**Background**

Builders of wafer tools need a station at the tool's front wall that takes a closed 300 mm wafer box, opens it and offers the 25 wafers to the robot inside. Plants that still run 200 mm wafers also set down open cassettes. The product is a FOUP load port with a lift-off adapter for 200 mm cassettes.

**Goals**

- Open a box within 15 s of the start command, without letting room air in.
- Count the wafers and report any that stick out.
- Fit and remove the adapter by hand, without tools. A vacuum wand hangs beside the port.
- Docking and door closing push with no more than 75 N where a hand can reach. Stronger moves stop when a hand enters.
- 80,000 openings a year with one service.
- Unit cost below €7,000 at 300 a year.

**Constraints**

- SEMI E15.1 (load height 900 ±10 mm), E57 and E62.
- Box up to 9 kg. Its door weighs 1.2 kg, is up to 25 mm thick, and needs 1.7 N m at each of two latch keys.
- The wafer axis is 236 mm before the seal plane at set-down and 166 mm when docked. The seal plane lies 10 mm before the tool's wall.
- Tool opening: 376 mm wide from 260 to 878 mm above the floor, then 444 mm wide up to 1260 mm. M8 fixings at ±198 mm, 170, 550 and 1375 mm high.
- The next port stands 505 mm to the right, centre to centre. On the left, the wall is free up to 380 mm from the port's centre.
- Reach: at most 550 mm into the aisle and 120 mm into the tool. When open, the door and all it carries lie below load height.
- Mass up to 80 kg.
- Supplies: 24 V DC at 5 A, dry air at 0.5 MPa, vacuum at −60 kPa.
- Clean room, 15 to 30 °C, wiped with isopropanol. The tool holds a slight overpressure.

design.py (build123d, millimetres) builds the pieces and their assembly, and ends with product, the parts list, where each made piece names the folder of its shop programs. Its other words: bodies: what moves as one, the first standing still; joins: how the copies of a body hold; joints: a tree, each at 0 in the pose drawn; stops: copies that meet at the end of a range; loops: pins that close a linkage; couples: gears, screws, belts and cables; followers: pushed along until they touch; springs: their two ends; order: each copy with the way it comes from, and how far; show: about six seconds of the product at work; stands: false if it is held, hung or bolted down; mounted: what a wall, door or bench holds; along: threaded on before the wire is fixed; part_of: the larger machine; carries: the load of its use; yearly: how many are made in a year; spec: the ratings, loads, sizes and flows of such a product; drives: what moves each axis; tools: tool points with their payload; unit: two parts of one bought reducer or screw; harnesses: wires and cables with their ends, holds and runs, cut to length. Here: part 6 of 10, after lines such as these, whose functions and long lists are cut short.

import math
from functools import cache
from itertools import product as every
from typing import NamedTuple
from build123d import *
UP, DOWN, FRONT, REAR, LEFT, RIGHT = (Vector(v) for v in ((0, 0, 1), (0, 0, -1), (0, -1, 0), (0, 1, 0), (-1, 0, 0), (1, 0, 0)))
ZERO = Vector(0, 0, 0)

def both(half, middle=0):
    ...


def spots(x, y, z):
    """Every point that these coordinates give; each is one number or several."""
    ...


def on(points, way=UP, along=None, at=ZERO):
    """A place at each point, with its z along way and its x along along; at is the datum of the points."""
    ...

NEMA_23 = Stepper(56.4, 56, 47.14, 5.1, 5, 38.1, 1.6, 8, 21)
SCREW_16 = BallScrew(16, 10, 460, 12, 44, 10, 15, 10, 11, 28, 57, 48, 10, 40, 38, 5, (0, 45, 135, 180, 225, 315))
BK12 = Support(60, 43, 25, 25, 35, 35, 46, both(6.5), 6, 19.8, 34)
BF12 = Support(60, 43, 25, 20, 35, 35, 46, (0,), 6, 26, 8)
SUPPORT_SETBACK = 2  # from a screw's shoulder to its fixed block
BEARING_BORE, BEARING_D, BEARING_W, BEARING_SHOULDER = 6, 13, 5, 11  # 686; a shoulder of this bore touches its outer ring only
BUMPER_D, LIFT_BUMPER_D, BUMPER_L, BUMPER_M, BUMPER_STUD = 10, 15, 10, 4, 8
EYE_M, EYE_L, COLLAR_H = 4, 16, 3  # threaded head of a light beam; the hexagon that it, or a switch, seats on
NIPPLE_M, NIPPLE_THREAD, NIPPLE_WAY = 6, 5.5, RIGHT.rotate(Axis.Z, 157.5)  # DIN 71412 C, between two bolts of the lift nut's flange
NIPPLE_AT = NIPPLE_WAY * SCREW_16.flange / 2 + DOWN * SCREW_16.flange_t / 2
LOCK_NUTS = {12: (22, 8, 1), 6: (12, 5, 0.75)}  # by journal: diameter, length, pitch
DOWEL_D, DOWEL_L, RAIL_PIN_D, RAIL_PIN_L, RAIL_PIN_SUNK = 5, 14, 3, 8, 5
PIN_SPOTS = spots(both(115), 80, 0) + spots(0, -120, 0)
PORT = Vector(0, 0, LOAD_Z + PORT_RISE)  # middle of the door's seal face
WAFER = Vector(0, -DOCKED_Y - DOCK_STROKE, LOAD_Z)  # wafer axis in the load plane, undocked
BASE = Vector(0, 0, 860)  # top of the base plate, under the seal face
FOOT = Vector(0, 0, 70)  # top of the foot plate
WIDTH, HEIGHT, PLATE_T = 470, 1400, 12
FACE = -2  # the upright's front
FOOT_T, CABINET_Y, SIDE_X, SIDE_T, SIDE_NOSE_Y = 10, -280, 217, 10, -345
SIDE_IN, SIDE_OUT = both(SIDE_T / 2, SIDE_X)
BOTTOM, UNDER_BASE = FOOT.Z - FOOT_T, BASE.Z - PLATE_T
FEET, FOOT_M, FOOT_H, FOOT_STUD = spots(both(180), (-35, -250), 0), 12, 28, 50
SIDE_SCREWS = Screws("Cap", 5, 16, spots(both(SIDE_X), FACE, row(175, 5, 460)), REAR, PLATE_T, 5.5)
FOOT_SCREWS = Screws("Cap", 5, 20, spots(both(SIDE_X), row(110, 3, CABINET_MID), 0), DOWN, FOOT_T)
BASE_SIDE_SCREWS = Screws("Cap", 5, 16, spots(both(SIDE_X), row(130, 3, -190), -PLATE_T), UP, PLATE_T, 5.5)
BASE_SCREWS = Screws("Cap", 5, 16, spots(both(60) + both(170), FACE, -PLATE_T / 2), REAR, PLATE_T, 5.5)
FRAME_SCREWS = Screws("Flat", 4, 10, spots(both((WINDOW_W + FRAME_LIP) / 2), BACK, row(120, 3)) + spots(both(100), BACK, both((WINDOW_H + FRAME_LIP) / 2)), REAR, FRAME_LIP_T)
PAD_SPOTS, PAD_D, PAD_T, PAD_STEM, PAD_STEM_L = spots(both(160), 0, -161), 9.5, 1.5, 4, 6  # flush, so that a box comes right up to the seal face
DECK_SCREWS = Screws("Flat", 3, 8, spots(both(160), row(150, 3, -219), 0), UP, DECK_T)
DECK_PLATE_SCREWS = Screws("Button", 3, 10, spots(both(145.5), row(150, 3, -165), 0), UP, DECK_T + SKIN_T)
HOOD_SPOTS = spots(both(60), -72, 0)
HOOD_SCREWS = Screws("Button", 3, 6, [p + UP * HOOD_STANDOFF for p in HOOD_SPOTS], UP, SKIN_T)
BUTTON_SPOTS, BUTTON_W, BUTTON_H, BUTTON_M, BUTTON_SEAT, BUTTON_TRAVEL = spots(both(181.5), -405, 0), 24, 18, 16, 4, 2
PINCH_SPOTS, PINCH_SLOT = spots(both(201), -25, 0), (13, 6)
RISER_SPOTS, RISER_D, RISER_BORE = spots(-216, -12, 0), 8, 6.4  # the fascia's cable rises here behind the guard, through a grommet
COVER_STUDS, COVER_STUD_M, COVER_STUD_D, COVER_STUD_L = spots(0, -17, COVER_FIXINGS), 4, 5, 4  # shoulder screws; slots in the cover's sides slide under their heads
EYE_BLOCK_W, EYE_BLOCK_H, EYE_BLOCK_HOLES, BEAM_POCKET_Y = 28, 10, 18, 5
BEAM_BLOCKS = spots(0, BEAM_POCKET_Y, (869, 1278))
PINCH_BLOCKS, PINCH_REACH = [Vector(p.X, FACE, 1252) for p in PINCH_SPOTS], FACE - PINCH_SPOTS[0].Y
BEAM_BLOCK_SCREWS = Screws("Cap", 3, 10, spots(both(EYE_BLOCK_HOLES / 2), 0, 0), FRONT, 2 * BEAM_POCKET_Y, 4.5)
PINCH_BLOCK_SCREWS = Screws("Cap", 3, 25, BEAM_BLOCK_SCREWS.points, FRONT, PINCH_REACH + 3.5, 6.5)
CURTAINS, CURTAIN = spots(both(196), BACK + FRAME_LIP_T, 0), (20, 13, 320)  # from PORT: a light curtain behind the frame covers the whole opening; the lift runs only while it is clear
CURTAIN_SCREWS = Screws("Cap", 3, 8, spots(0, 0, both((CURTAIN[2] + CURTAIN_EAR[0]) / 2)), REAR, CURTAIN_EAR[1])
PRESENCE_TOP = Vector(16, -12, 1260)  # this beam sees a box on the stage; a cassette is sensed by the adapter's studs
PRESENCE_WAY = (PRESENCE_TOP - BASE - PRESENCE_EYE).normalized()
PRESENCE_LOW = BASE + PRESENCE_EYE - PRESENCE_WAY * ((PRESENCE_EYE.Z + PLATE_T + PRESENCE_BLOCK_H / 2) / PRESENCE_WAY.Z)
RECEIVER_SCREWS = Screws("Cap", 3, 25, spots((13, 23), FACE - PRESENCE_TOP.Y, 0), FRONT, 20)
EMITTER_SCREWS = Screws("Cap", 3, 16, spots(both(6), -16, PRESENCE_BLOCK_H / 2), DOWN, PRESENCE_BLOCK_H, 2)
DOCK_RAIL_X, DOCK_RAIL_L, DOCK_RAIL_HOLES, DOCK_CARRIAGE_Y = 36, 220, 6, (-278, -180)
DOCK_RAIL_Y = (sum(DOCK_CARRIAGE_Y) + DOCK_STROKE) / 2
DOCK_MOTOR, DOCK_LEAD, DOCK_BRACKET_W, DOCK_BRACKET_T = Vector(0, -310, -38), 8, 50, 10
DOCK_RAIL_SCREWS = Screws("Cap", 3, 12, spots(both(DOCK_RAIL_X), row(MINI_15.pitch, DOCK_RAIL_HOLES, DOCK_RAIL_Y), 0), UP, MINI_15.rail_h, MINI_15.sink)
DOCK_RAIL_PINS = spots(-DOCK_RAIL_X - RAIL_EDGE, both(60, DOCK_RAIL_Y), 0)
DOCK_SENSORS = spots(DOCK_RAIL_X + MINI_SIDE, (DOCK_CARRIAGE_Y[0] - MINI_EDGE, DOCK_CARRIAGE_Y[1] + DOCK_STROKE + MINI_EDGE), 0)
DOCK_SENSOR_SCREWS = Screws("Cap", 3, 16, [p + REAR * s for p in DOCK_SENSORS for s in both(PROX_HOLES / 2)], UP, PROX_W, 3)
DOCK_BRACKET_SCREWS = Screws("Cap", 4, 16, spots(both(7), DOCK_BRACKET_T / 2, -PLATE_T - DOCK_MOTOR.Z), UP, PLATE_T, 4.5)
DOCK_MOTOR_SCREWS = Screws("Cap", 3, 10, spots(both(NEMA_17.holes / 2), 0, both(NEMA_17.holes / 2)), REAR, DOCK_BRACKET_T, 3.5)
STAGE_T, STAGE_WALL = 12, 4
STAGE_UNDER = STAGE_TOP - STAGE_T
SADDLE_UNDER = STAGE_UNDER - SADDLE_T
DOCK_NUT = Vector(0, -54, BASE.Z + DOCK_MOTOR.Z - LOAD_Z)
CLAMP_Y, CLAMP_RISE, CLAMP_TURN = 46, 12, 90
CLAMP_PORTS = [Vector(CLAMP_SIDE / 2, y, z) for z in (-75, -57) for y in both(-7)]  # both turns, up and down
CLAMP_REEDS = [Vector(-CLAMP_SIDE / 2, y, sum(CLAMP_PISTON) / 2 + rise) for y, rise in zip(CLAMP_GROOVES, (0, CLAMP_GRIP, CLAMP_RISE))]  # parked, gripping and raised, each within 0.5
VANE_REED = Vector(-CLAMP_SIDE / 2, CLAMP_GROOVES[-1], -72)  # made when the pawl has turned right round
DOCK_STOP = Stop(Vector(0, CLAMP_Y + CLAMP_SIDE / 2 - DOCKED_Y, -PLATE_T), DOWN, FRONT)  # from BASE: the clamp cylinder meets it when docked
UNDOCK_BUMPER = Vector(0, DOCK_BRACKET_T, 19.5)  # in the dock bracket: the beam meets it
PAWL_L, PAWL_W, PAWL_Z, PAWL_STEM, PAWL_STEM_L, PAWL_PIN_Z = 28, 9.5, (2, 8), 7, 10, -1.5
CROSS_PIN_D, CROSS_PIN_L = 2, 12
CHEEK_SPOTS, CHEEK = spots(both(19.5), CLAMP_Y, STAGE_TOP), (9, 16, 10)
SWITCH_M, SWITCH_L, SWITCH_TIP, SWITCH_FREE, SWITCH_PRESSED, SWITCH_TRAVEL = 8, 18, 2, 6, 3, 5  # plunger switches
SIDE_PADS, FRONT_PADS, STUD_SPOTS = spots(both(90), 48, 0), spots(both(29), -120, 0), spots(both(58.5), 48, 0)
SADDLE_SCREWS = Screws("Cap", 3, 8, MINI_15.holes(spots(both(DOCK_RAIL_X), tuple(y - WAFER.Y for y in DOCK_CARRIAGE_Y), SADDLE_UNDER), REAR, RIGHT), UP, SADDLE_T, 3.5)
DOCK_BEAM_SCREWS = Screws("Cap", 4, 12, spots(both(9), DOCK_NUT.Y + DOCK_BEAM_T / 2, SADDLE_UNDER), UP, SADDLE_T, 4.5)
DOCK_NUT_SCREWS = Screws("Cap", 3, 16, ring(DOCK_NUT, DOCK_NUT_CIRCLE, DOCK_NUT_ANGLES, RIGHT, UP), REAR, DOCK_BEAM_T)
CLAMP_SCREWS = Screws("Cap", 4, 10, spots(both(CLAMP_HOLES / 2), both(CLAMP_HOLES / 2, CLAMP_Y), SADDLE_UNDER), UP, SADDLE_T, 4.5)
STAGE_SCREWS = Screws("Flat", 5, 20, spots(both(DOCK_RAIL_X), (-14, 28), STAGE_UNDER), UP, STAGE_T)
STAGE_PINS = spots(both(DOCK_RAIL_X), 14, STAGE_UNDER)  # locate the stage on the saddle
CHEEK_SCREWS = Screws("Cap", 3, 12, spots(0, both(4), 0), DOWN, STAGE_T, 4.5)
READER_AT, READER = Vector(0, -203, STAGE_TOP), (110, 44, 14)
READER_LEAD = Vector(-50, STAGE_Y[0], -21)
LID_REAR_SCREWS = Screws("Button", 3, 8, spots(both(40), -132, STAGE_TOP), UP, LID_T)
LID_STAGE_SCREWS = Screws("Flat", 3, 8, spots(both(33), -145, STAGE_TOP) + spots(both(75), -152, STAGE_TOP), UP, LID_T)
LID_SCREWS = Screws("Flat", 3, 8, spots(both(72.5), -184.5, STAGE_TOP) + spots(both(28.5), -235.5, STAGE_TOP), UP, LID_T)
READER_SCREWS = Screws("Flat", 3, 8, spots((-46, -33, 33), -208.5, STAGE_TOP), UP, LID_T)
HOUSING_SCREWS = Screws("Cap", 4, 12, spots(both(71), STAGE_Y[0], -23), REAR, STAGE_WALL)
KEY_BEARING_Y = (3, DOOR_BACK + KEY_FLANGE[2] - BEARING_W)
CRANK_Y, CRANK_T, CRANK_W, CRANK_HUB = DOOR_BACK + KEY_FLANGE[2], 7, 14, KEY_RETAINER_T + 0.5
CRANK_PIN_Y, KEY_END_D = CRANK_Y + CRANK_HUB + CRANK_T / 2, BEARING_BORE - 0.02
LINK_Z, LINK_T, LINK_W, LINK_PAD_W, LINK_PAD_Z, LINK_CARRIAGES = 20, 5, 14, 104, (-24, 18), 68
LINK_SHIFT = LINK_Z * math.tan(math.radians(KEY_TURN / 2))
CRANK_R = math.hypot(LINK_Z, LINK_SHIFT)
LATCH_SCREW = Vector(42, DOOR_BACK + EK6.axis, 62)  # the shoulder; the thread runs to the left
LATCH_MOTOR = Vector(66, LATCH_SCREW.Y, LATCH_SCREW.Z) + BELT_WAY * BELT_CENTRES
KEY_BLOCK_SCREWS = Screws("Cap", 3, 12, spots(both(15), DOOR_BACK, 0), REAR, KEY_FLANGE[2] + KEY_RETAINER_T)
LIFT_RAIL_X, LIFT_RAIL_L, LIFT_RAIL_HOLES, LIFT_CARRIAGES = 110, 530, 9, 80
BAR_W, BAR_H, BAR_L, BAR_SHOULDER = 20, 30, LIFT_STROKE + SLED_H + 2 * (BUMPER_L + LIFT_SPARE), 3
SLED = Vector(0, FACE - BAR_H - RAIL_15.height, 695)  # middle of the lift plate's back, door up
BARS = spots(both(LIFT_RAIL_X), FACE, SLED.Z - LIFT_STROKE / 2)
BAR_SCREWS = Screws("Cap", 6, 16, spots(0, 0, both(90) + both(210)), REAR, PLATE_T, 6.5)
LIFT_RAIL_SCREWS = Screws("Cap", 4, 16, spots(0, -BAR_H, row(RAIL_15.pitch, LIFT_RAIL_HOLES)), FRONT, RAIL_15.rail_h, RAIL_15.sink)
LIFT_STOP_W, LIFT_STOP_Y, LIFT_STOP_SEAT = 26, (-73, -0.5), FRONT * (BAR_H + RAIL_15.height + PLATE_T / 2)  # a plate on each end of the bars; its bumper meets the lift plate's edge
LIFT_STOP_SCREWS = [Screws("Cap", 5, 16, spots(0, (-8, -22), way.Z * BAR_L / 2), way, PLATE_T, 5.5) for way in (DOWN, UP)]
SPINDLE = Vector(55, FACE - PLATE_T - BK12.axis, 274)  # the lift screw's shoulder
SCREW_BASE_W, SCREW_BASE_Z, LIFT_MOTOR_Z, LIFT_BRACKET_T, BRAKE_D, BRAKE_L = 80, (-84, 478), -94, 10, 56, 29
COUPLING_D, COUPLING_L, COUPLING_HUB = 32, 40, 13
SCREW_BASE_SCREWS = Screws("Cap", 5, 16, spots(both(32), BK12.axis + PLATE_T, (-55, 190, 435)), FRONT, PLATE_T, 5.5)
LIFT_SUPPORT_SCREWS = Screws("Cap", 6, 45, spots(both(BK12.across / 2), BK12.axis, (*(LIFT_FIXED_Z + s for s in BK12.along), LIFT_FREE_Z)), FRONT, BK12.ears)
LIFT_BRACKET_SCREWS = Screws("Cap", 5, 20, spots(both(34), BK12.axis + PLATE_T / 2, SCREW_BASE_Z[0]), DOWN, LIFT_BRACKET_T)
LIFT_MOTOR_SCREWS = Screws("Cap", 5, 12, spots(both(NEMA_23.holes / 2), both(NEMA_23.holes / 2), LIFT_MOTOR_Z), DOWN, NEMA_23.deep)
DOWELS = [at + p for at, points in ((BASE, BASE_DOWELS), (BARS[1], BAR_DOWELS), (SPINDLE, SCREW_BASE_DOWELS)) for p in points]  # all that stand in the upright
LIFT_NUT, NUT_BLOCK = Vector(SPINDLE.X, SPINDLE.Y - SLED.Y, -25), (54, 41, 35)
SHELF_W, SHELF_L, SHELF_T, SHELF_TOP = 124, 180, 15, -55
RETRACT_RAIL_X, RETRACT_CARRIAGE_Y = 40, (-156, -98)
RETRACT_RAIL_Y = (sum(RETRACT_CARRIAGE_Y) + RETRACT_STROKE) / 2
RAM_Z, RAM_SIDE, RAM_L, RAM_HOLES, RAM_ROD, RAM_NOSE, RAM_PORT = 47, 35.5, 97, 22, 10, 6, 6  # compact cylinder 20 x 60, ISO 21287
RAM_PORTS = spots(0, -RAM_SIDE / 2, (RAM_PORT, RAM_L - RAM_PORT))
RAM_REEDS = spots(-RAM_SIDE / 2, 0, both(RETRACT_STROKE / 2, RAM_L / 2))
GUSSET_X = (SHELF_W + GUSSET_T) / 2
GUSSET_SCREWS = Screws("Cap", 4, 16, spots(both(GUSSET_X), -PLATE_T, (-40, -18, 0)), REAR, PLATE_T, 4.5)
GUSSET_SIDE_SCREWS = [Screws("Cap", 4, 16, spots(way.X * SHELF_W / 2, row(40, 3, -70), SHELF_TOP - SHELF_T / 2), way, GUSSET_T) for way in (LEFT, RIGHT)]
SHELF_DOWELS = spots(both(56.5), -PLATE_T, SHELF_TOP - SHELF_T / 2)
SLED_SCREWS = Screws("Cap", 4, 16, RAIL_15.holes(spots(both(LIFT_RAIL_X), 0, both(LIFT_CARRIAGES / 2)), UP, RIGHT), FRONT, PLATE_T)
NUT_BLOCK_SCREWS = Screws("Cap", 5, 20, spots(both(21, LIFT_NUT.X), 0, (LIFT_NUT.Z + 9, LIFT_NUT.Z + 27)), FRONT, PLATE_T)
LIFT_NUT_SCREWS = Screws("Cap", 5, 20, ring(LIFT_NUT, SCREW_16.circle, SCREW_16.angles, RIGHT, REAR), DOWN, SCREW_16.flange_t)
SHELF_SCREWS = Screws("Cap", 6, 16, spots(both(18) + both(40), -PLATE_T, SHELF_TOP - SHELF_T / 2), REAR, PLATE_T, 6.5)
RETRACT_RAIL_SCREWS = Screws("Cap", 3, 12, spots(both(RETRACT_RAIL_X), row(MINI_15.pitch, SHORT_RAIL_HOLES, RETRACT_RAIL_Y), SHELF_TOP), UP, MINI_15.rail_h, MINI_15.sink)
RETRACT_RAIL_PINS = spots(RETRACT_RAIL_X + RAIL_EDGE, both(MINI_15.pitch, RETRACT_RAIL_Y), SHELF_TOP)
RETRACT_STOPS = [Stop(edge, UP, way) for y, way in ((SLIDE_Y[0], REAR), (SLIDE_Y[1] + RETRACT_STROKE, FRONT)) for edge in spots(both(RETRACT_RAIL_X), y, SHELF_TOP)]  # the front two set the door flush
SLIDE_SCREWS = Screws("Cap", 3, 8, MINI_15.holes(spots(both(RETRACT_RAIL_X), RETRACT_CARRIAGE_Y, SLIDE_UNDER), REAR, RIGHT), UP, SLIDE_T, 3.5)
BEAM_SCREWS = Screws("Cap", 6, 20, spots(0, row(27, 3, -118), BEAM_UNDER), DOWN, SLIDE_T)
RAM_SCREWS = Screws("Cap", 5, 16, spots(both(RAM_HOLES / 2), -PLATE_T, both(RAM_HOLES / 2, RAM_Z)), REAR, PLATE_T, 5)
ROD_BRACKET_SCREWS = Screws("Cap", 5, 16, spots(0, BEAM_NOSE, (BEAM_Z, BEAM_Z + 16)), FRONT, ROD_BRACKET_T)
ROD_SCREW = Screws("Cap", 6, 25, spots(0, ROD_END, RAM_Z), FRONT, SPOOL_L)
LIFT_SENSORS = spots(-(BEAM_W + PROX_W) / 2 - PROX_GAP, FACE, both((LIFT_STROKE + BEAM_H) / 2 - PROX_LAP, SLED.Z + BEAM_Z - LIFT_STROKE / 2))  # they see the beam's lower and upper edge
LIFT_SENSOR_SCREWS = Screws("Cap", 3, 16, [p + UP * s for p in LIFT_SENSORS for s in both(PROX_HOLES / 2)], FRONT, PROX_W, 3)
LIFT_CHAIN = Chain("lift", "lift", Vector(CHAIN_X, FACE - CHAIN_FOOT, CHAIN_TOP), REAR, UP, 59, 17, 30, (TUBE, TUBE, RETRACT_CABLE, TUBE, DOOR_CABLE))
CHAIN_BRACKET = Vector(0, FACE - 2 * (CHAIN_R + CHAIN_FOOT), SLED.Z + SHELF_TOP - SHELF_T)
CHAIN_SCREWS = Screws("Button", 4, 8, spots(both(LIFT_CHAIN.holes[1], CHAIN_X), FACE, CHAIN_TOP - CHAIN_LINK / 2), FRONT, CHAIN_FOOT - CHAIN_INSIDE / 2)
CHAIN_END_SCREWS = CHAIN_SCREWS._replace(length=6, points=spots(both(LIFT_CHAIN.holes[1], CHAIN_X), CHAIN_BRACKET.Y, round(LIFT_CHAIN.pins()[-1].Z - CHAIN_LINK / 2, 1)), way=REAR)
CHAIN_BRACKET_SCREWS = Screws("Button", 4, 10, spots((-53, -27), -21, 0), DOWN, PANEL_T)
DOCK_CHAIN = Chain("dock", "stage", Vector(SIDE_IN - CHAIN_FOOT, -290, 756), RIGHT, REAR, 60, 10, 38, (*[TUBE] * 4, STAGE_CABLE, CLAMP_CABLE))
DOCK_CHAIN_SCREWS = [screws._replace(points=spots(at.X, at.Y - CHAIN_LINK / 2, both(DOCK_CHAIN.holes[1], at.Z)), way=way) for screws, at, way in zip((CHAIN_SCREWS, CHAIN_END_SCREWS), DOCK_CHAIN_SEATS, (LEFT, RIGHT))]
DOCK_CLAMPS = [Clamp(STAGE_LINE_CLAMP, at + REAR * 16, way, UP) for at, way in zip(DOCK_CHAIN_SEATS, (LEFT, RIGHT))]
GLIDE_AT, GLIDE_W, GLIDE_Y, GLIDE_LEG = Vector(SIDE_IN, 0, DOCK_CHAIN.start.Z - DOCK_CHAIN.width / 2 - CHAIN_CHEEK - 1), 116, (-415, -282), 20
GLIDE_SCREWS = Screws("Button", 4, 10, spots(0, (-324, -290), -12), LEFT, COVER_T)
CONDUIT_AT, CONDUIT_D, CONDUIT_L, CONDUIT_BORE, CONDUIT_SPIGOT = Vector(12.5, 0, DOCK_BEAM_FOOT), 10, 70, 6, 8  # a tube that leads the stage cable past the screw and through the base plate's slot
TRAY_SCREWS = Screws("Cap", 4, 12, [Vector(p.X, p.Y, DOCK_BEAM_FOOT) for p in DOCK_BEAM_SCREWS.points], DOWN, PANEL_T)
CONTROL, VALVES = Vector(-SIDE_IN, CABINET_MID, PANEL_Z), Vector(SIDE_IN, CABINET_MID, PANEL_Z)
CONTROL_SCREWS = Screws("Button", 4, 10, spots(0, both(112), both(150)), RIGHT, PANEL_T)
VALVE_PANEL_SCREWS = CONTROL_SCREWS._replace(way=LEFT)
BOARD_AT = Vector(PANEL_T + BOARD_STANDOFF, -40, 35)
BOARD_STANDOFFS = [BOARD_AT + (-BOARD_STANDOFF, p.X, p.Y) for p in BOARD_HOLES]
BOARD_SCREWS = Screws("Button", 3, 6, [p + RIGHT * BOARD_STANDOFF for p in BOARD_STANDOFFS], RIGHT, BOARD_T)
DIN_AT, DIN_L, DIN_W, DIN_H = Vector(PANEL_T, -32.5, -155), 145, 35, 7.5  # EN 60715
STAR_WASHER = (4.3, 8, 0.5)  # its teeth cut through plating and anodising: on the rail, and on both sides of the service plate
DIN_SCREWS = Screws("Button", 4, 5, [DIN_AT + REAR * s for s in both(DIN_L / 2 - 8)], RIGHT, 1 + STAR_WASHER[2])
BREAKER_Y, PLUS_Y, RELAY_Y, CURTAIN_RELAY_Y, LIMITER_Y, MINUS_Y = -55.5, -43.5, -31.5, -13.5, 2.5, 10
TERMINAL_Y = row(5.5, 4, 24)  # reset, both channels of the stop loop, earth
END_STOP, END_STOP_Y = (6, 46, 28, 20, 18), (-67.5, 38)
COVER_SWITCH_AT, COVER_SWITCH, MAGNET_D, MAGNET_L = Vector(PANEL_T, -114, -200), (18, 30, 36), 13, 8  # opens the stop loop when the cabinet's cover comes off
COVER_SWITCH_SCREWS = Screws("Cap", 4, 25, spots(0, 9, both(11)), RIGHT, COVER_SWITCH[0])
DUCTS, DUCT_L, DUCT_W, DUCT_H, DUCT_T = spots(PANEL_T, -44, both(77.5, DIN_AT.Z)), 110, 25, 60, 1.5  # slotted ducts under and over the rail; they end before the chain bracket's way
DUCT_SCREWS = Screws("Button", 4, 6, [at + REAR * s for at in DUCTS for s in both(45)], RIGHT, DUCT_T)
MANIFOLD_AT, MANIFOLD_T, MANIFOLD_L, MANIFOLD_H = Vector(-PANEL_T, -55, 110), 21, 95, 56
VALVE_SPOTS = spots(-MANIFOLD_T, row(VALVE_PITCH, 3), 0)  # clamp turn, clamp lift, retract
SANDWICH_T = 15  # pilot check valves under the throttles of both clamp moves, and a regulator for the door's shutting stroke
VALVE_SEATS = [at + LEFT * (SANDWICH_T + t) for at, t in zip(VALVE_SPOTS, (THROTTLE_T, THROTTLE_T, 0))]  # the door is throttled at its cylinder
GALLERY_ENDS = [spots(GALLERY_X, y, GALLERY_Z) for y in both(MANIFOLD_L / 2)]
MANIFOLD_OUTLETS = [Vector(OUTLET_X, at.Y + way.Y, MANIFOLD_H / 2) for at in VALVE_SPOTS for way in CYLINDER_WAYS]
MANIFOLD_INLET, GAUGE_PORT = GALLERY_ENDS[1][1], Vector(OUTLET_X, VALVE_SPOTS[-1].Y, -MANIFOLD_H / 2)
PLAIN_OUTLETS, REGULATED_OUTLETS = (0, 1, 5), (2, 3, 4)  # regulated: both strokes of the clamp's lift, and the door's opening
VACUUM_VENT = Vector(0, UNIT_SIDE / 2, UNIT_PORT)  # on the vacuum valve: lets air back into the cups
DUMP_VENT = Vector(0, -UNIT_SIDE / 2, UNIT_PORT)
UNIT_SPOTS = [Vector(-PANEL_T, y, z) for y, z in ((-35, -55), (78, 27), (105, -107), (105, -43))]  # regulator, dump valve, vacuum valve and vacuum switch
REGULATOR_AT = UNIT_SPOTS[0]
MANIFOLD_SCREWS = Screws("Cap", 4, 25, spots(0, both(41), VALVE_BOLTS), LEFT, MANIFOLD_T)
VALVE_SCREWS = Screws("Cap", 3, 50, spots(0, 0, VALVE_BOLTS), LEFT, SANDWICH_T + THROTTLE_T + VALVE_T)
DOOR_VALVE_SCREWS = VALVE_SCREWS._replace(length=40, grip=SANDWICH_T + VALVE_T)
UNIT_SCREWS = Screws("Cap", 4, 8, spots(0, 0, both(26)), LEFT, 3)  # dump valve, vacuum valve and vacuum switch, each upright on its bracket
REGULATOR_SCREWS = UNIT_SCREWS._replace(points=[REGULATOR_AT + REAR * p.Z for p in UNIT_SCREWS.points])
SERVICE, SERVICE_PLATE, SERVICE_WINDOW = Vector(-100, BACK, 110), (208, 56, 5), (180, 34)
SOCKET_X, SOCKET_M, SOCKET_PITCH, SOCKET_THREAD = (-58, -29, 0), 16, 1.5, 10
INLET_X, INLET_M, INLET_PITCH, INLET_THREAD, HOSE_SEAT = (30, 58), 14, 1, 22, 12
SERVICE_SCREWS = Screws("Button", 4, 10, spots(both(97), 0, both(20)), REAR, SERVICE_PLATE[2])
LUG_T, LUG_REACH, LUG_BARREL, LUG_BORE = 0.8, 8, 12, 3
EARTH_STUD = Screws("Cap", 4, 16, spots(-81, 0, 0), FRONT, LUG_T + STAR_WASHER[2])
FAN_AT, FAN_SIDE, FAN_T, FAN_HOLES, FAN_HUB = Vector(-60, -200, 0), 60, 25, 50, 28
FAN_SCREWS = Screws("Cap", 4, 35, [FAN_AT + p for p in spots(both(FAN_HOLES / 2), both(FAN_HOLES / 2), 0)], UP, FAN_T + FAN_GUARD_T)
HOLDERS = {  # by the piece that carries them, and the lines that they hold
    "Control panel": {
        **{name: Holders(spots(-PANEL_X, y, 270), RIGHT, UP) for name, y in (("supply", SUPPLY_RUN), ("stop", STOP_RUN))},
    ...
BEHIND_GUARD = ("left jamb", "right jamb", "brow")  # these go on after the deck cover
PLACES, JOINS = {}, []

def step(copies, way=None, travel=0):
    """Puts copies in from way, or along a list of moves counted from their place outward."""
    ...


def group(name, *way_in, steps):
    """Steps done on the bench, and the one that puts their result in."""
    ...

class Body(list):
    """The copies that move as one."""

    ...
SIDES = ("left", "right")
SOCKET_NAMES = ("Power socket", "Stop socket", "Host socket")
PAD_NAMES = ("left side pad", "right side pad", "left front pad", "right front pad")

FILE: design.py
BODIES = {name: Body() for name in (
    "frame", "stage", "dock screw", "clamp piston", "clamp", "adapter", "lift", "lift screw", "door", "link", "latch screw", "latch rotor", "fan",
    *[f"{side} {part}" for part in ("key", "stud", "stud plunger", "button") for side in SIDES], *[f"{pad} plunger" for pad in PAD_NAMES], *LIFT_CHAIN.names, *DOCK_CHAIN.names)}
frame, stage, adapter, lift, door, link = (BODIES[name] for name in ("frame", "stage", "adapter", "lift", "door", "link"))

LIFT_AXIS = on([SPINDLE], UP, LEFT)[0]
RAM_AXIS = on([SLED + Vector(0, -PLATE_T, RAM_Z)], FRONT, DOWN)[0]
DOCK_AXIS = on([BASE + DOCK_MOTOR], REAR)[0]
CLAMP_AT = WAFER + Vector(0, CLAMP_Y, SADDLE_UNDER)
LATCH_AXIS = on([PORT + LATCH_SCREW], LEFT, UP)[0]
LATCH_MOTOR_AXIS = on([PORT + LATCH_MOTOR], RIGHT)[0]
CRANK_WAY = Vector(LINK_SHIFT, 0, LINK_Z).normalized()


def build_frame():
    return [
        frame.put("Foot plate", FOOT),
        *[s for side, way in zip(SIDES, (RIGHT, LEFT)) for s in group(f"{side} side", UP, 30, steps=[
            frame.put("Side frame", way * -SIDE_X),
            *frame.hold("Side frame", [name for name, held in HOLDERS["Side frame"].items() if held.way == way])])],
        *dock_chain_end(frame, 0),
        frame.screw(FOOT_SCREWS, FOOT),
        *[frame.put("Cover stud", on(COVER_STUDS, way, at=way * SIDE_OUT), way, 10) for way in (LEFT, RIGHT)],
        *[s for k, at in enumerate(FEET, 1) for s in group(f"foot {k}", DOWN, 25, steps=[
            frame.put("Levelling foot", at),
            frame.put("Foot nut", on([at + UP * BOTTOM], DOWN), UP, 35)])],
        frame.put("Upright", ZERO, REAR, 30),
        frame.screw(SIDE_SCREWS),
        frame.put("Base dowel", on(DOWELS, REAR, at=FRONT * DOWEL_L / 2), FRONT, 15, ("Upright-1", "press")),
        *frame.hold("Foot plate"),
        *frame.hold("Upright", [name for name in HOLDERS["Upright"] if name not in BEHIND_GUARD]),
        *group("base", FRONT, 500, steps=[
            frame.put("Base plate", BASE),
            frame.rail_pins("Base plate", DOCK_RAIL_PINS, UP, BASE),
            frame.put("Beam head", on(PINCH_SPOTS, at=BASE + UP * (1 - EYE_L / 2)), DOWN, 15),
            frame.put("Cable bush", on(RISER_SPOTS, at=BASE), UP, 15, ("Base plate-1", "press")),
            *frame.junction("Base plate"),
            *frame.hold("Base plate")]),
        frame.screw(BASE_SCREWS, BASE),
        frame.screw(BASE_SIDE_SCREWS, BASE),
        frame.put("Window frame", PORT, REAR, 30),
        frame.screw(FRAME_SCREWS, PORT),
        frame.put("Frame pad", on(PAD_SPOTS, FRONT, at=PORT), FRONT, 12, ("Window frame-1", "press")),
    ]


def build_valves():
    at, (dump_valve, vacuum_valve, vacuum_switch) = VALVES + MANIFOLD_AT, on(UNIT_SPOTS[1:], LEFT, UP, VALVES)
    front_ends, rear_ends = GALLERY_ENDS
    return [
        *group("valves", [LEFT * 10, FRONT * 300], steps=[
            frame.put("Valve panel", VALVES),
            *frame.hold("Valve panel"),
            *frame.junction("Valve panel"),
            *group("manifold", LEFT, 30, steps=[
                frame.put("Valve manifold", at),
                frame.put("Screw plug", on(front_ends, FRONT, at=at), FRONT, 10),
                frame.put("Supply fitting", on([MANIFOLD_INLET], REAR, at=at), REAR, 10),
                frame.put("Silencer", on(rear_ends[::2], REAR, at=at), REAR, 10),
                frame.put("Air switch", on([GAUGE_PORT], DOWN, REAR, at), DOWN, 10),
                frame.put("Straight fitting", on([MANIFOLD_OUTLETS[n] for n in PLAIN_OUTLETS], at=at), UP, 10),
                frame.put("Outlet regulator", on([MANIFOLD_OUTLETS[n] for n in REGULATED_OUTLETS], at=at), UP, 10),
                frame.put("Check plate", on(VALVE_SPOTS[:-1], at=at), LEFT, 20),
                frame.put("Regulator plate", on(VALVE_SPOTS[-1:], at=at), LEFT, 20),
                frame.put("Throttle plate", on(VALVE_SPOTS[:-1], at=at + LEFT * SANDWICH_T), LEFT, 20),
                frame.put("Solenoid valve", on(VALVE_SEATS, at=at), LEFT, 20),
                frame.screw(VALVE_SCREWS, *[at + p for p in VALVE_SPOTS[:-1]]),
                frame.screw(DOOR_VALVE_SCREWS, at + VALVE_SPOTS[-1])]),
            frame.screw(MANIFOLD_SCREWS, at),
            frame.put("Filter regulator", on([REGULATOR_AT], LEFT, at=VALVES), LEFT, 60),
            *group("dump valve", LEFT, 60, steps=[
                frame.put("Dump valve", dump_valve),
                frame.put("Silencer", dump_valve * on([DUMP_VENT], FRONT)[0], FRONT, 10)]),
            *group("vacuum valve", LEFT, 60, steps=[
                frame.put("Vacuum valve", vacuum_valve),
                frame.put("Silencer", vacuum_valve * on([VACUUM_VENT], REAR)[0], REAR, 10)]),
            frame.put("Vacuum switch", vacuum_switch, LEFT, 60),
            frame.screw(REGULATOR_SCREWS, VALVES),
            frame.screw(UNIT_SCREWS, *[VALVES + p for p in UNIT_SPOTS[1:]])]),
        frame.screw(VALVE_PANEL_SCREWS, VALVES, then=(LEFT * 100, FRONT * 300)),
    ]


def build_controls():
    def clip(name, y):
        return frame.put(name, on([DIN_AT + REAR * y], RIGHT, at=CONTROL), RIGHT, 90, ("DIN rail-1", "snap"))

    return [
        *group("controls", [RIGHT * 10, FRONT * 300], steps=[
            frame.put("Control panel", CONTROL),
            frame.put("Board standoff", on(BOARD_STANDOFFS, RIGHT, at=CONTROL), RIGHT, 10),
            frame.put("Controller board", on([BOARD_AT], RIGHT, at=CONTROL), RIGHT, 20),
            frame.screw(BOARD_SCREWS, CONTROL),
            frame.put("DIN rail", on([DIN_AT], RIGHT, at=CONTROL), RIGHT, 20),
            frame.put("Star washer", on(DIN_SCREWS.heads(STAR_WASHER[2]), RIGHT, at=CONTROL), RIGHT, 15),
            frame.screw(DIN_SCREWS, CONTROL),
            clip("Breaker", BREAKER_Y),
            clip("Distribution terminal", PLUS_Y),
            clip("Stop relay", RELAY_Y),
            clip("Curtain relay", CURTAIN_RELAY_Y),
            clip("Inrush limiter", LIMITER_Y),
            clip("Distribution terminal", MINUS_Y),
            *[clip("Terminal", y) for y in TERMINAL_Y[:-1]],
            clip("Earth terminal", TERMINAL_Y[-1]),
            *[clip("End stop", y) for y in END_STOP_Y],
            frame.put("Cover switch", CONTROL + COVER_SWITCH_AT, RIGHT, 20),
            frame.screw(COVER_SWITCH_SCREWS, CONTROL + COVER_SWITCH_AT),
            *frame.hold("Control panel"),
            frame.put("Wire duct", on(DUCTS, RIGHT, at=CONTROL), RIGHT, 90),
            frame.screw(DUCT_SCREWS, CONTROL, then=[RIGHT * DUCT_H])]),
        frame.screw(CONTROL_SCREWS, CONTROL, then=(RIGHT * 100, FRONT * 300)),
        *build_valves(),
        *group("service plate", REAR, 25, steps=[
            frame.put("Service plate", SERVICE),
            frame.put("Star washer", on(EARTH_STUD.points, FRONT, at=SERVICE), FRONT, 15),
            frame.put("Earth lug", on(EARTH_STUD.heads(LUG_T), FRONT, DOWN, SERVICE), FRONT, 15),
            frame.screw(EARTH_STUD, SERVICE),
            frame.put("Star washer", on(EARTH_STUD.points, REAR, at=SERVICE + REAR * SERVICE_PLATE[2]), REAR, 15),
            frame.put("Earth nut", on(EARTH_STUD.points, REAR, at=SERVICE + REAR * (SERVICE_PLATE[2] + STAR_WASHER[2])), REAR, 15)]),
        frame.screw(SERVICE_SCREWS, SERVICE),
        *[frame.put(name, on(spots(x, SERVICE_PLATE[2], 0), REAR, at=SERVICE), REAR, 30) for name, x in zip(SOCKET_NAMES, SOCKET_X)],
        frame.put("Inlet", on(spots(INLET_X, SERVICE_PLATE[2], 0), REAR, at=SERVICE), REAR, 30),
        step(frame.add("Fan frame", FOOT + FAN_AT) + BODIES["fan"].add("Fan impeller", FOOT + FAN_AT), UP, 30),
        frame.put("Fan guard", FOOT + FAN_AT + UP * FAN_T, UP, 30),
        frame.screw(FAN_SCREWS, FOOT),
        *[frame.put("Duct cover", place, RIGHT, 30, (f"Wire duct-{n}", "snap")) for n, place in enumerate(on(DUCTS, RIGHT, at=CONTROL), 1)],
        frame.put("Chain end", LIFT_CHAIN.places()[0], [FRONT * 10, RIGHT * 160, FRONT * 300]),
        frame.screw(CHAIN_SCREWS, then=(FRONT * 30, RIGHT * 160, FRONT * 300)),
    ]


def bearings_of(name, fixed_body, rotor_body, axis, screw, fixed, free):
    """Both supports of a ball screw, with its lock nut and its circlip."""
    way = axis.z_axis.direction
    seat, tail = axis * Pos(Z=-SUPPORT_SETBACK - fixed.length / 2), axis * Pos(Z=screw.thread + free.race_l / 2)
    JOINS.append([f"{name} free bearing-1", f"{name} screw-1", "press"])  # the fixed one slides on, and the lock nut clamps it
    return [
        step(fixed_body.add(f"{name} fixed block", seat) + rotor_body.add(f"{name} fixed bearing", seat), -way, 70),
        rotor_body.put(f"{name} lock nut", axis * Pos(Z=-fixed.race_l - LOCK_NUTS[screw.journal][1]), -way, 30),
        step(fixed_body.add(f"{name} free block", tail) + rotor_body.add(f"{name} free bearing", tail), way, 25),
        rotor_body.put(f"{name} circlip", tail * Pos(Z=free.race_l / 2), way, 12, (f"{name} screw-1", "snap")),
    ]


def build_way(side, bar):
    return group(f"{side} way", FRONT, 300, steps=[
        frame.put("Rail bar", bar),
        frame.put("Lift rail", on([bar], FRONT, UP, FRONT * BAR_H), FRONT, 20),
        frame.screw(LIFT_RAIL_SCREWS, bar),
        *[lift.put("Lift carriage", on(spots(bar.X, FACE - BAR_H, z), FRONT, (DOWN, UP)[k]), UP, 170 - LIFT_CARRIAGES * k) for k, z in enumerate(both(LIFT_CARRIAGES / 2, SLED.Z))],  # grease nipples outward
        *[s for screws in LIFT_STOP_SCREWS for s in (
            *group(f"lift stop {len(PLACES.get('Lift stop', ())) + 1}", screws.way, 20, steps=[
                frame.put("Lift stop", on([bar], screws.way, RIGHT * screws.way.Z, screws.way * BAR_L / 2)),
                frame.put("Lift bumper", on([bar], -screws.way, at=LIFT_STOP_SEAT + screws.way * BAR_L / 2), -screws.way, BUMPER_L)]),
            frame.screw(screws, bar))]])


def build_links(chain, link_name):
    return [BODIES[name].put(link_name, place) | {"in_place": "opened"} for name, place in zip(chain.names, chain.places()[1:])]  # no link is bent open: their cheeks spring over the pins


def build_lift():
    spindle, motor = BODIES["lift screw"], LIFT_AXIS * Pos(Z=LIFT_MOTOR_Z)
    return [
        *group("lift drive", [FRONT * 12, UP * 20, FRONT * 300], steps=[
            step(spindle.add("Lift screw", LIFT_AXIS) + lift.add("Lift nut", SLED + LIFT_NUT)),
            lift.put("Nut block", SLED, UP, 90),
            lift.screw(LIFT_NUT_SCREWS, SLED),
            lift.put("Grease nipple", on([NIPPLE_AT], NIPPLE_WAY, DOWN, SLED + LIFT_NUT), NIPPLE_WAY, 20),
            *bearings_of("Lift", frame, spindle, LIFT_AXIS, SCREW_16, BK12, BF12),
            frame.put("Screw base", SPINDLE, REAR, 20),
            frame.screw(LIFT_SUPPORT_SCREWS, SPINDLE),
            spindle.put("Coupling", LIFT_AXIS * Pos(Z=LIFT_MOTOR_Z + NEMA_23.shaft_l - COUPLING_HUB), DOWN, 45, ("Lift screw-1", "clamp")),
            frame.put("Lift bracket", SPINDLE, DOWN, 20),
            frame.screw(LIFT_BRACKET_SCREWS, SPINDLE),
            step(frame.add("Lift motor case", motor) + spindle.add("Lift motor shaft", motor), DOWN, 30),
            frame.screw(LIFT_MOTOR_SCREWS, SPINDLE)]),
        frame.screw(SCREW_BASE_SCREWS, SPINDLE),
        *[s for side, bar in zip(SIDES, BARS) for s in build_way(side, bar)],
        frame.screw(BAR_SCREWS, *BARS),
        frame.put("Proximity sensor", on(LIFT_SENSORS, FRONT, DOWN), FRONT, 20),
        frame.screw(LIFT_SENSOR_SCREWS),
        *group("retract unit", FRONT, 300, steps=[
            lift.put("Lift plate", SLED),
            lift.put("Base dowel", on(SHELF_DOWELS, REAR, at=SLED + FRONT * DOWEL_L / 2), FRONT, 15, ("Lift plate-1", "press")),
            lift.put("Lift shelf", SLED, FRONT, 20),
            lift.screw(SHELF_SCREWS, SLED),
            lift.put("Shelf gusset", on(spots(both(GUSSET_X), 0, 0), at=SLED), FRONT, SHELF_L + 10),
            *[lift.screw(screws, SLED) for screws in (GUSSET_SCREWS, *GUSSET_SIDE_SCREWS)],
            lift.rail_pins("Lift shelf", RETRACT_RAIL_PINS, UP, SLED),
            lift.put("Short rail", on(spots(both(RETRACT_RAIL_X), RETRACT_RAIL_Y, SHELF_TOP), UP, REAR, SLED), UP, 20),
            lift.screw(RETRACT_RAIL_SCREWS, SLED),
            *[door.put("Carriage", on(spots(both(RETRACT_RAIL_X), y, SHELF_TOP), UP, REAR, SLED), FRONT, 130) for y in RETRACT_CARRIAGE_Y[::-1]],
            *group("slide", FRONT, 280, steps=[
                door.put("Slide plate", SLED),
                door.put("Arm beam", SLED, UP, 20),
                door.screw(BEAM_SCREWS, SLED),
                door.put("Rod bracket", SLED, FRONT, 40),
                door.screw(ROD_BRACKET_SCREWS, SLED)]),
            door.screw(SLIDE_SCREWS, SLED),
            *lift.end_stops(RETRACT_STOPS, SLED),
            *lift.hold("Lift plate"),
            *lift.junction("Lift plate"),
            *group("retract cylinder", UP, 50, steps=[
                step(lift.add("Retract cylinder", RAM_AXIS) + door.add("Retract rod", RAM_AXIS) + lift.add("Retract switch", [RAM_AXIS * place for place in on(RAM_REEDS, LEFT, UP)])),
                lift.put("Speed controller", [RAM_AXIS * place for place in on(RAM_PORTS, FRONT, LEFT)], LEFT, 10),
                door.put("Rod spool", on(ROD_SCREW.points, FRONT, at=SLED), FRONT, 15),
                door.screw(ROD_SCREW, SLED)]),
            lift.screw(RAM_SCREWS, SLED)]),
        lift.screw(SLED_SCREWS, SLED),
        lift.screw(NUT_BLOCK_SCREWS, SLED),
        *group("chain bracket", [DOWN * 0.5, FRONT * 220], steps=[
            lift.put("Chain bracket", CHAIN_BRACKET),
            *lift.hold("Chain bracket"),
            lift.put("Chain end", LIFT_CHAIN.places()[-1], REAR, 20),
            lift.screw(CHAIN_END_SCREWS)]),
        lift.screw(CHAIN_BRACKET_SCREWS, CHAIN_BRACKET),
        *build_links(LIFT_CHAIN, "Chain link"),
    ]


def dock_chain_end(body, n):
    """The fixed (0) or moving (1) end of the dock's chain."""
    return [body.put("Wide chain end", DOCK_CHAIN.places()[-n], DOCK_CHAIN_SCREWS[n].way, 20), body.screw(DOCK_CHAIN_SCREWS[n])]

def build_deck():
    return [
        frame.put("Dock rail", on(spots(both(DOCK_RAIL_X), DOCK_RAIL_Y, 0), UP, REAR, BASE), UP, 20),
        frame.screw(DOCK_RAIL_SCREWS, BASE),
        *[stage.put("Carriage", on(spots(both(DOCK_RAIL_X), y, 0), UP, REAR, BASE), FRONT, 160) for y in DOCK_CARRIAGE_Y[::-1]],
        *frame.end_stops([DOCK_STOP], BASE, then=[FRONT * 400]),
        frame.put("Proximity sensor", on(DOCK_SENSORS, UP, REAR, BASE), UP, 20),
        frame.screw(DOCK_SENSOR_SCREWS, BASE),
        *group("dock drive", DOWN, 32, steps=[
            step(frame.add("Dock motor case", DOCK_AXIS) + BODIES["dock screw"].add("Dock screw", DOCK_AXIS) + stage.add("Dock nut", on([WAFER + DOCK_NUT], REAR))),
            frame.put("Dock bracket", BASE + DOCK_MOTOR, REAR, 110),
            frame.screw(DOCK_MOTOR_SCREWS, BASE + DOCK_MOTOR),
            frame.put("Bumper", on([UNDOCK_BUMPER], REAR, at=BASE + DOCK_MOTOR), REAR, 20),
            stage.put("Dock beam", WAFER, REAR, 90),
            stage.screw(DOCK_NUT_SCREWS, WAFER)]),
        frame.screw(DOCK_BRACKET_SCREWS, BASE + DOCK_MOTOR),
        *group("saddle", UP, 100, steps=[
            stage.put("Saddle", WAFER),
            stage.rail_pins("Saddle", STAGE_PINS, UP, WAFER),
            step(stage.add("Clamp cylinder", CLAMP_AT) + BODIES["clamp piston"].add("Clamp piston", CLAMP_AT) + BODIES["clamp"].add("Clamp rod", CLAMP_AT)
                 + stage.add("Clamp switch", on([*CLAMP_REEDS, VANE_REED], LEFT, UP, CLAMP_AT)), DOWN, 35),
            stage.screw(CLAMP_SCREWS, WAFER)]),
        stage.screw(SADDLE_SCREWS, WAFER),
        stage.screw(DOCK_BEAM_SCREWS, WAFER),
        stage.put("Straight fitting", on(CLAMP_PORTS, RIGHT, at=CLAMP_AT), [RIGHT * 15, FRONT * 320]),
        *group("stage bracket", [DOWN * 25, RIGHT * 30, FRONT * 300], steps=[
            stage.put("Stage bracket", WAFER),
            stage.put("Cable conduit", WAFER + CONDUIT_AT, UP, 10, ("Stage bracket-1", "press")),
            *stage.junction("Stage bracket"),
            *stage.hold("Stage bracket"),
            *dock_chain_end(stage, 1)]),
        stage.screw(TRAY_SCREWS, WAFER, then=(DOWN * 5, FRONT * 300)),
        frame.put("Chain shelf", GLIDE_AT, FRONT, 150),
        frame.screw(GLIDE_SCREWS, GLIDE_AT),
        *build_links(DOCK_CHAIN, "Wide chain link"),
        *frame.clamp(DOCK_CLAMPS[0], DOWN * 80, FRONT * 250),
        *stage.clamp(DOCK_CLAMPS[1]),
        *[s for name, at, way in zip(("lower eye", "upper eye"), BEAM_BLOCKS, (UP, DOWN)) for s in group(name, FRONT, 20, steps=[
            frame.put("Beam block", at),
            frame.put("Beam head", on([at + FRONT * BEAM_POCKET_Y], way), -way, 15)])],
        frame.screw(BEAM_BLOCK_SCREWS, *BEAM_BLOCKS),
        frame.put("Pinch block", PINCH_BLOCKS, FRONT, 20),
        frame.screw(PINCH_BLOCK_SCREWS, *PINCH_BLOCKS),
        frame.put("Beam head", on(PINCH_BLOCKS, DOWN, at=FRONT * PINCH_REACH), UP, 15),
        frame.put("Emitter block", PRESENCE_LOW, DOWN, 20),
        frame.screw(EMITTER_SCREWS, PRESENCE_LOW),
        frame.put("Beam head", on([PRESENCE_LOW], PRESENCE_WAY), -PRESENCE_WAY, 22),
        *group("presence eye", FRONT, 20, steps=[
            frame.put("Receiver block", PRESENCE_TOP),
            frame.put("Beam head", on([PRESENCE_TOP], -PRESENCE_WAY), PRESENCE_WAY, 22)]),
        frame.screw(RECEIVER_SCREWS, PRESENCE_TOP),
        *[frame.put(name, PORT + at, REAR, 20) for name, at in zip(("Curtain receiver", "Curtain emitter"), CURTAINS)],
        frame.screw(CURTAIN_SCREWS, *[PORT + at for at in CURTAINS]),
        *[step(frame.add("Button case", BASE + at) + BODIES[f"{side} button"].add("Button lens", BASE + at), UP, 35) for side, at in zip(SIDES, BUTTON_SPOTS)],
        frame.put("Button nut", on(BUTTON_SPOTS, DOWN, at=UP * UNDER_BASE), [DOWN * 30, FRONT * 100]),
        *group("deck cover", UP, 180, steps=[
            frame.put("Deck top", BASE),
            frame.put("Deck skirt", BASE, DOWN, 20, ("Deck top-1", "weld"))]),
        frame.screw(DECK_SCREWS, BASE),
        *frame.hold("Upright", BEHIND_GUARD),
        frame.put("Deck plate", BASE, UP, 25),
        frame.screw(DECK_PLATE_SCREWS, BASE),
        frame.put("Hood standoff", on(HOOD_SPOTS, at=BASE), UP, 15),
        frame.put("Slot hood", BASE, UP, 25),
        frame.screw(HOOD_SCREWS, BASE),
    ]


def build_stage():
    switches = [*[(name, at, SWITCH_PRESSED) for name, at in zip(PAD_NAMES, SIDE_PADS + FRONT_PADS)], *[(f"{side} stud", at, SWITCH_FREE) for side, at in zip(SIDES, STUD_SPOTS)]]
    return [
        *group("stage", UP, 45, steps=[
            stage.put("Stage", WAFER),
            stage.put("Kinematic pin", on(PIN_SPOTS, at=WAFER), UP, 20),
            stage.put("Clamp cheek", on(CHEEK_SPOTS, at=WAFER), UP, 20),
            stage.screw(CHEEK_SCREWS, *[WAFER + at for at in CHEEK_SPOTS]),
            stage.put("Switch spacer", on(STUD_SPOTS, DOWN, at=WAFER + UP * STAGE_UNDER), DOWN, 20),
            *[step(stage.add("Switch case", WAFER + at + UP * (SWITCH_TIP - proud)) + BODIES[f"{name} plunger"].add("Switch plunger", WAFER + at + UP * (SWITCH_TIP - SWITCH_FREE)), DOWN, 35)
              for name, at, proud in switches],
            stage.put("Reader housing", WAFER, FRONT, 20),
            stage.screw(HOUSING_SCREWS, WAFER),
            *stage.junction("Stage"),
            *stage.hold("Stage"),
            stage.put("Cable bush", on([READER_LEAD + FRONT * STAGE_WALL], FRONT, at=WAFER), [FRONT * 10, UP * 50], join=("Reader housing-1", "press")),
            *group("reader", UP, 25, steps=[
                stage.put("Reader lid", WAFER),
                stage.put("Tag reader", WAFER + READER_AT, DOWN, 20),
                stage.screw(READER_SCREWS, WAFER)]),
            *[stage.screw(screws, WAFER) for screws in (LID_SCREWS, LID_STAGE_SCREWS, LID_REAR_SCREWS)]]),
        stage.screw(STAGE_SCREWS, WAFER),
        BODIES["clamp"].put("Clamp pawl", WAFER + REAR * CLAMP_Y, UP, 15),
        BODIES["clamp"].put("Cross pin", on(spots(0, CLAMP_Y - CROSS_PIN_L / 2, PAWL_PIN_Z), REAR, at=WAFER), FRONT, 15, ("Clamp rod-1", "press")),
    ]


def build_key(side, at):
    key, n, across = BODIES[f"{side} key"], SIDES.index(side) + 1, REAR.cross(CRANK_WAY)
    between = on([at + REAR * (KEY_BEARING_Y[0] + BEARING_W)], REAR)

    def bearing(y):
        outer, inner = door.add("Key bearing outer", on([at + REAR * y], REAR)), key.add("Key bearing inner", on([at + REAR * y], REAR))
        JOINS.append([*inner, f"Latch key-{n}", "press"])
        return step(outer + inner, REAR, 25)

    return [
        *group(f"{side} key", REAR, 40, steps=[
            door.put("Key block", at),
            bearing(KEY_BEARING_Y[0]),
            door.put("Outer spacer", between, REAR, 25),
            key.put("Inner spacer", between, REAR, 25),
            bearing(KEY_BEARING_Y[1]),
            key.put("Latch key", on([at], FRONT), FRONT, 40)]),
        door.put("Bearing retainer", at, REAR, 25),
        door.screw(KEY_BLOCK_SCREWS, at),
        key.put("Key crank", on([at + REAR * CRANK_Y], REAR, CRANK_WAY), REAR, 15),
        key.put("Cam follower", on([at + REAR * (CRANK_Y + CRANK_HUB + CRANK_T) + CRANK_WAY * CRANK_R], REAR), REAR, 15),
        key.put("Cross pin", on([at + REAR * CRANK_PIN_Y - across * CROSS_PIN_L / 2], across), across, 15, (f"Key crank-{n}", "press")),
    ]
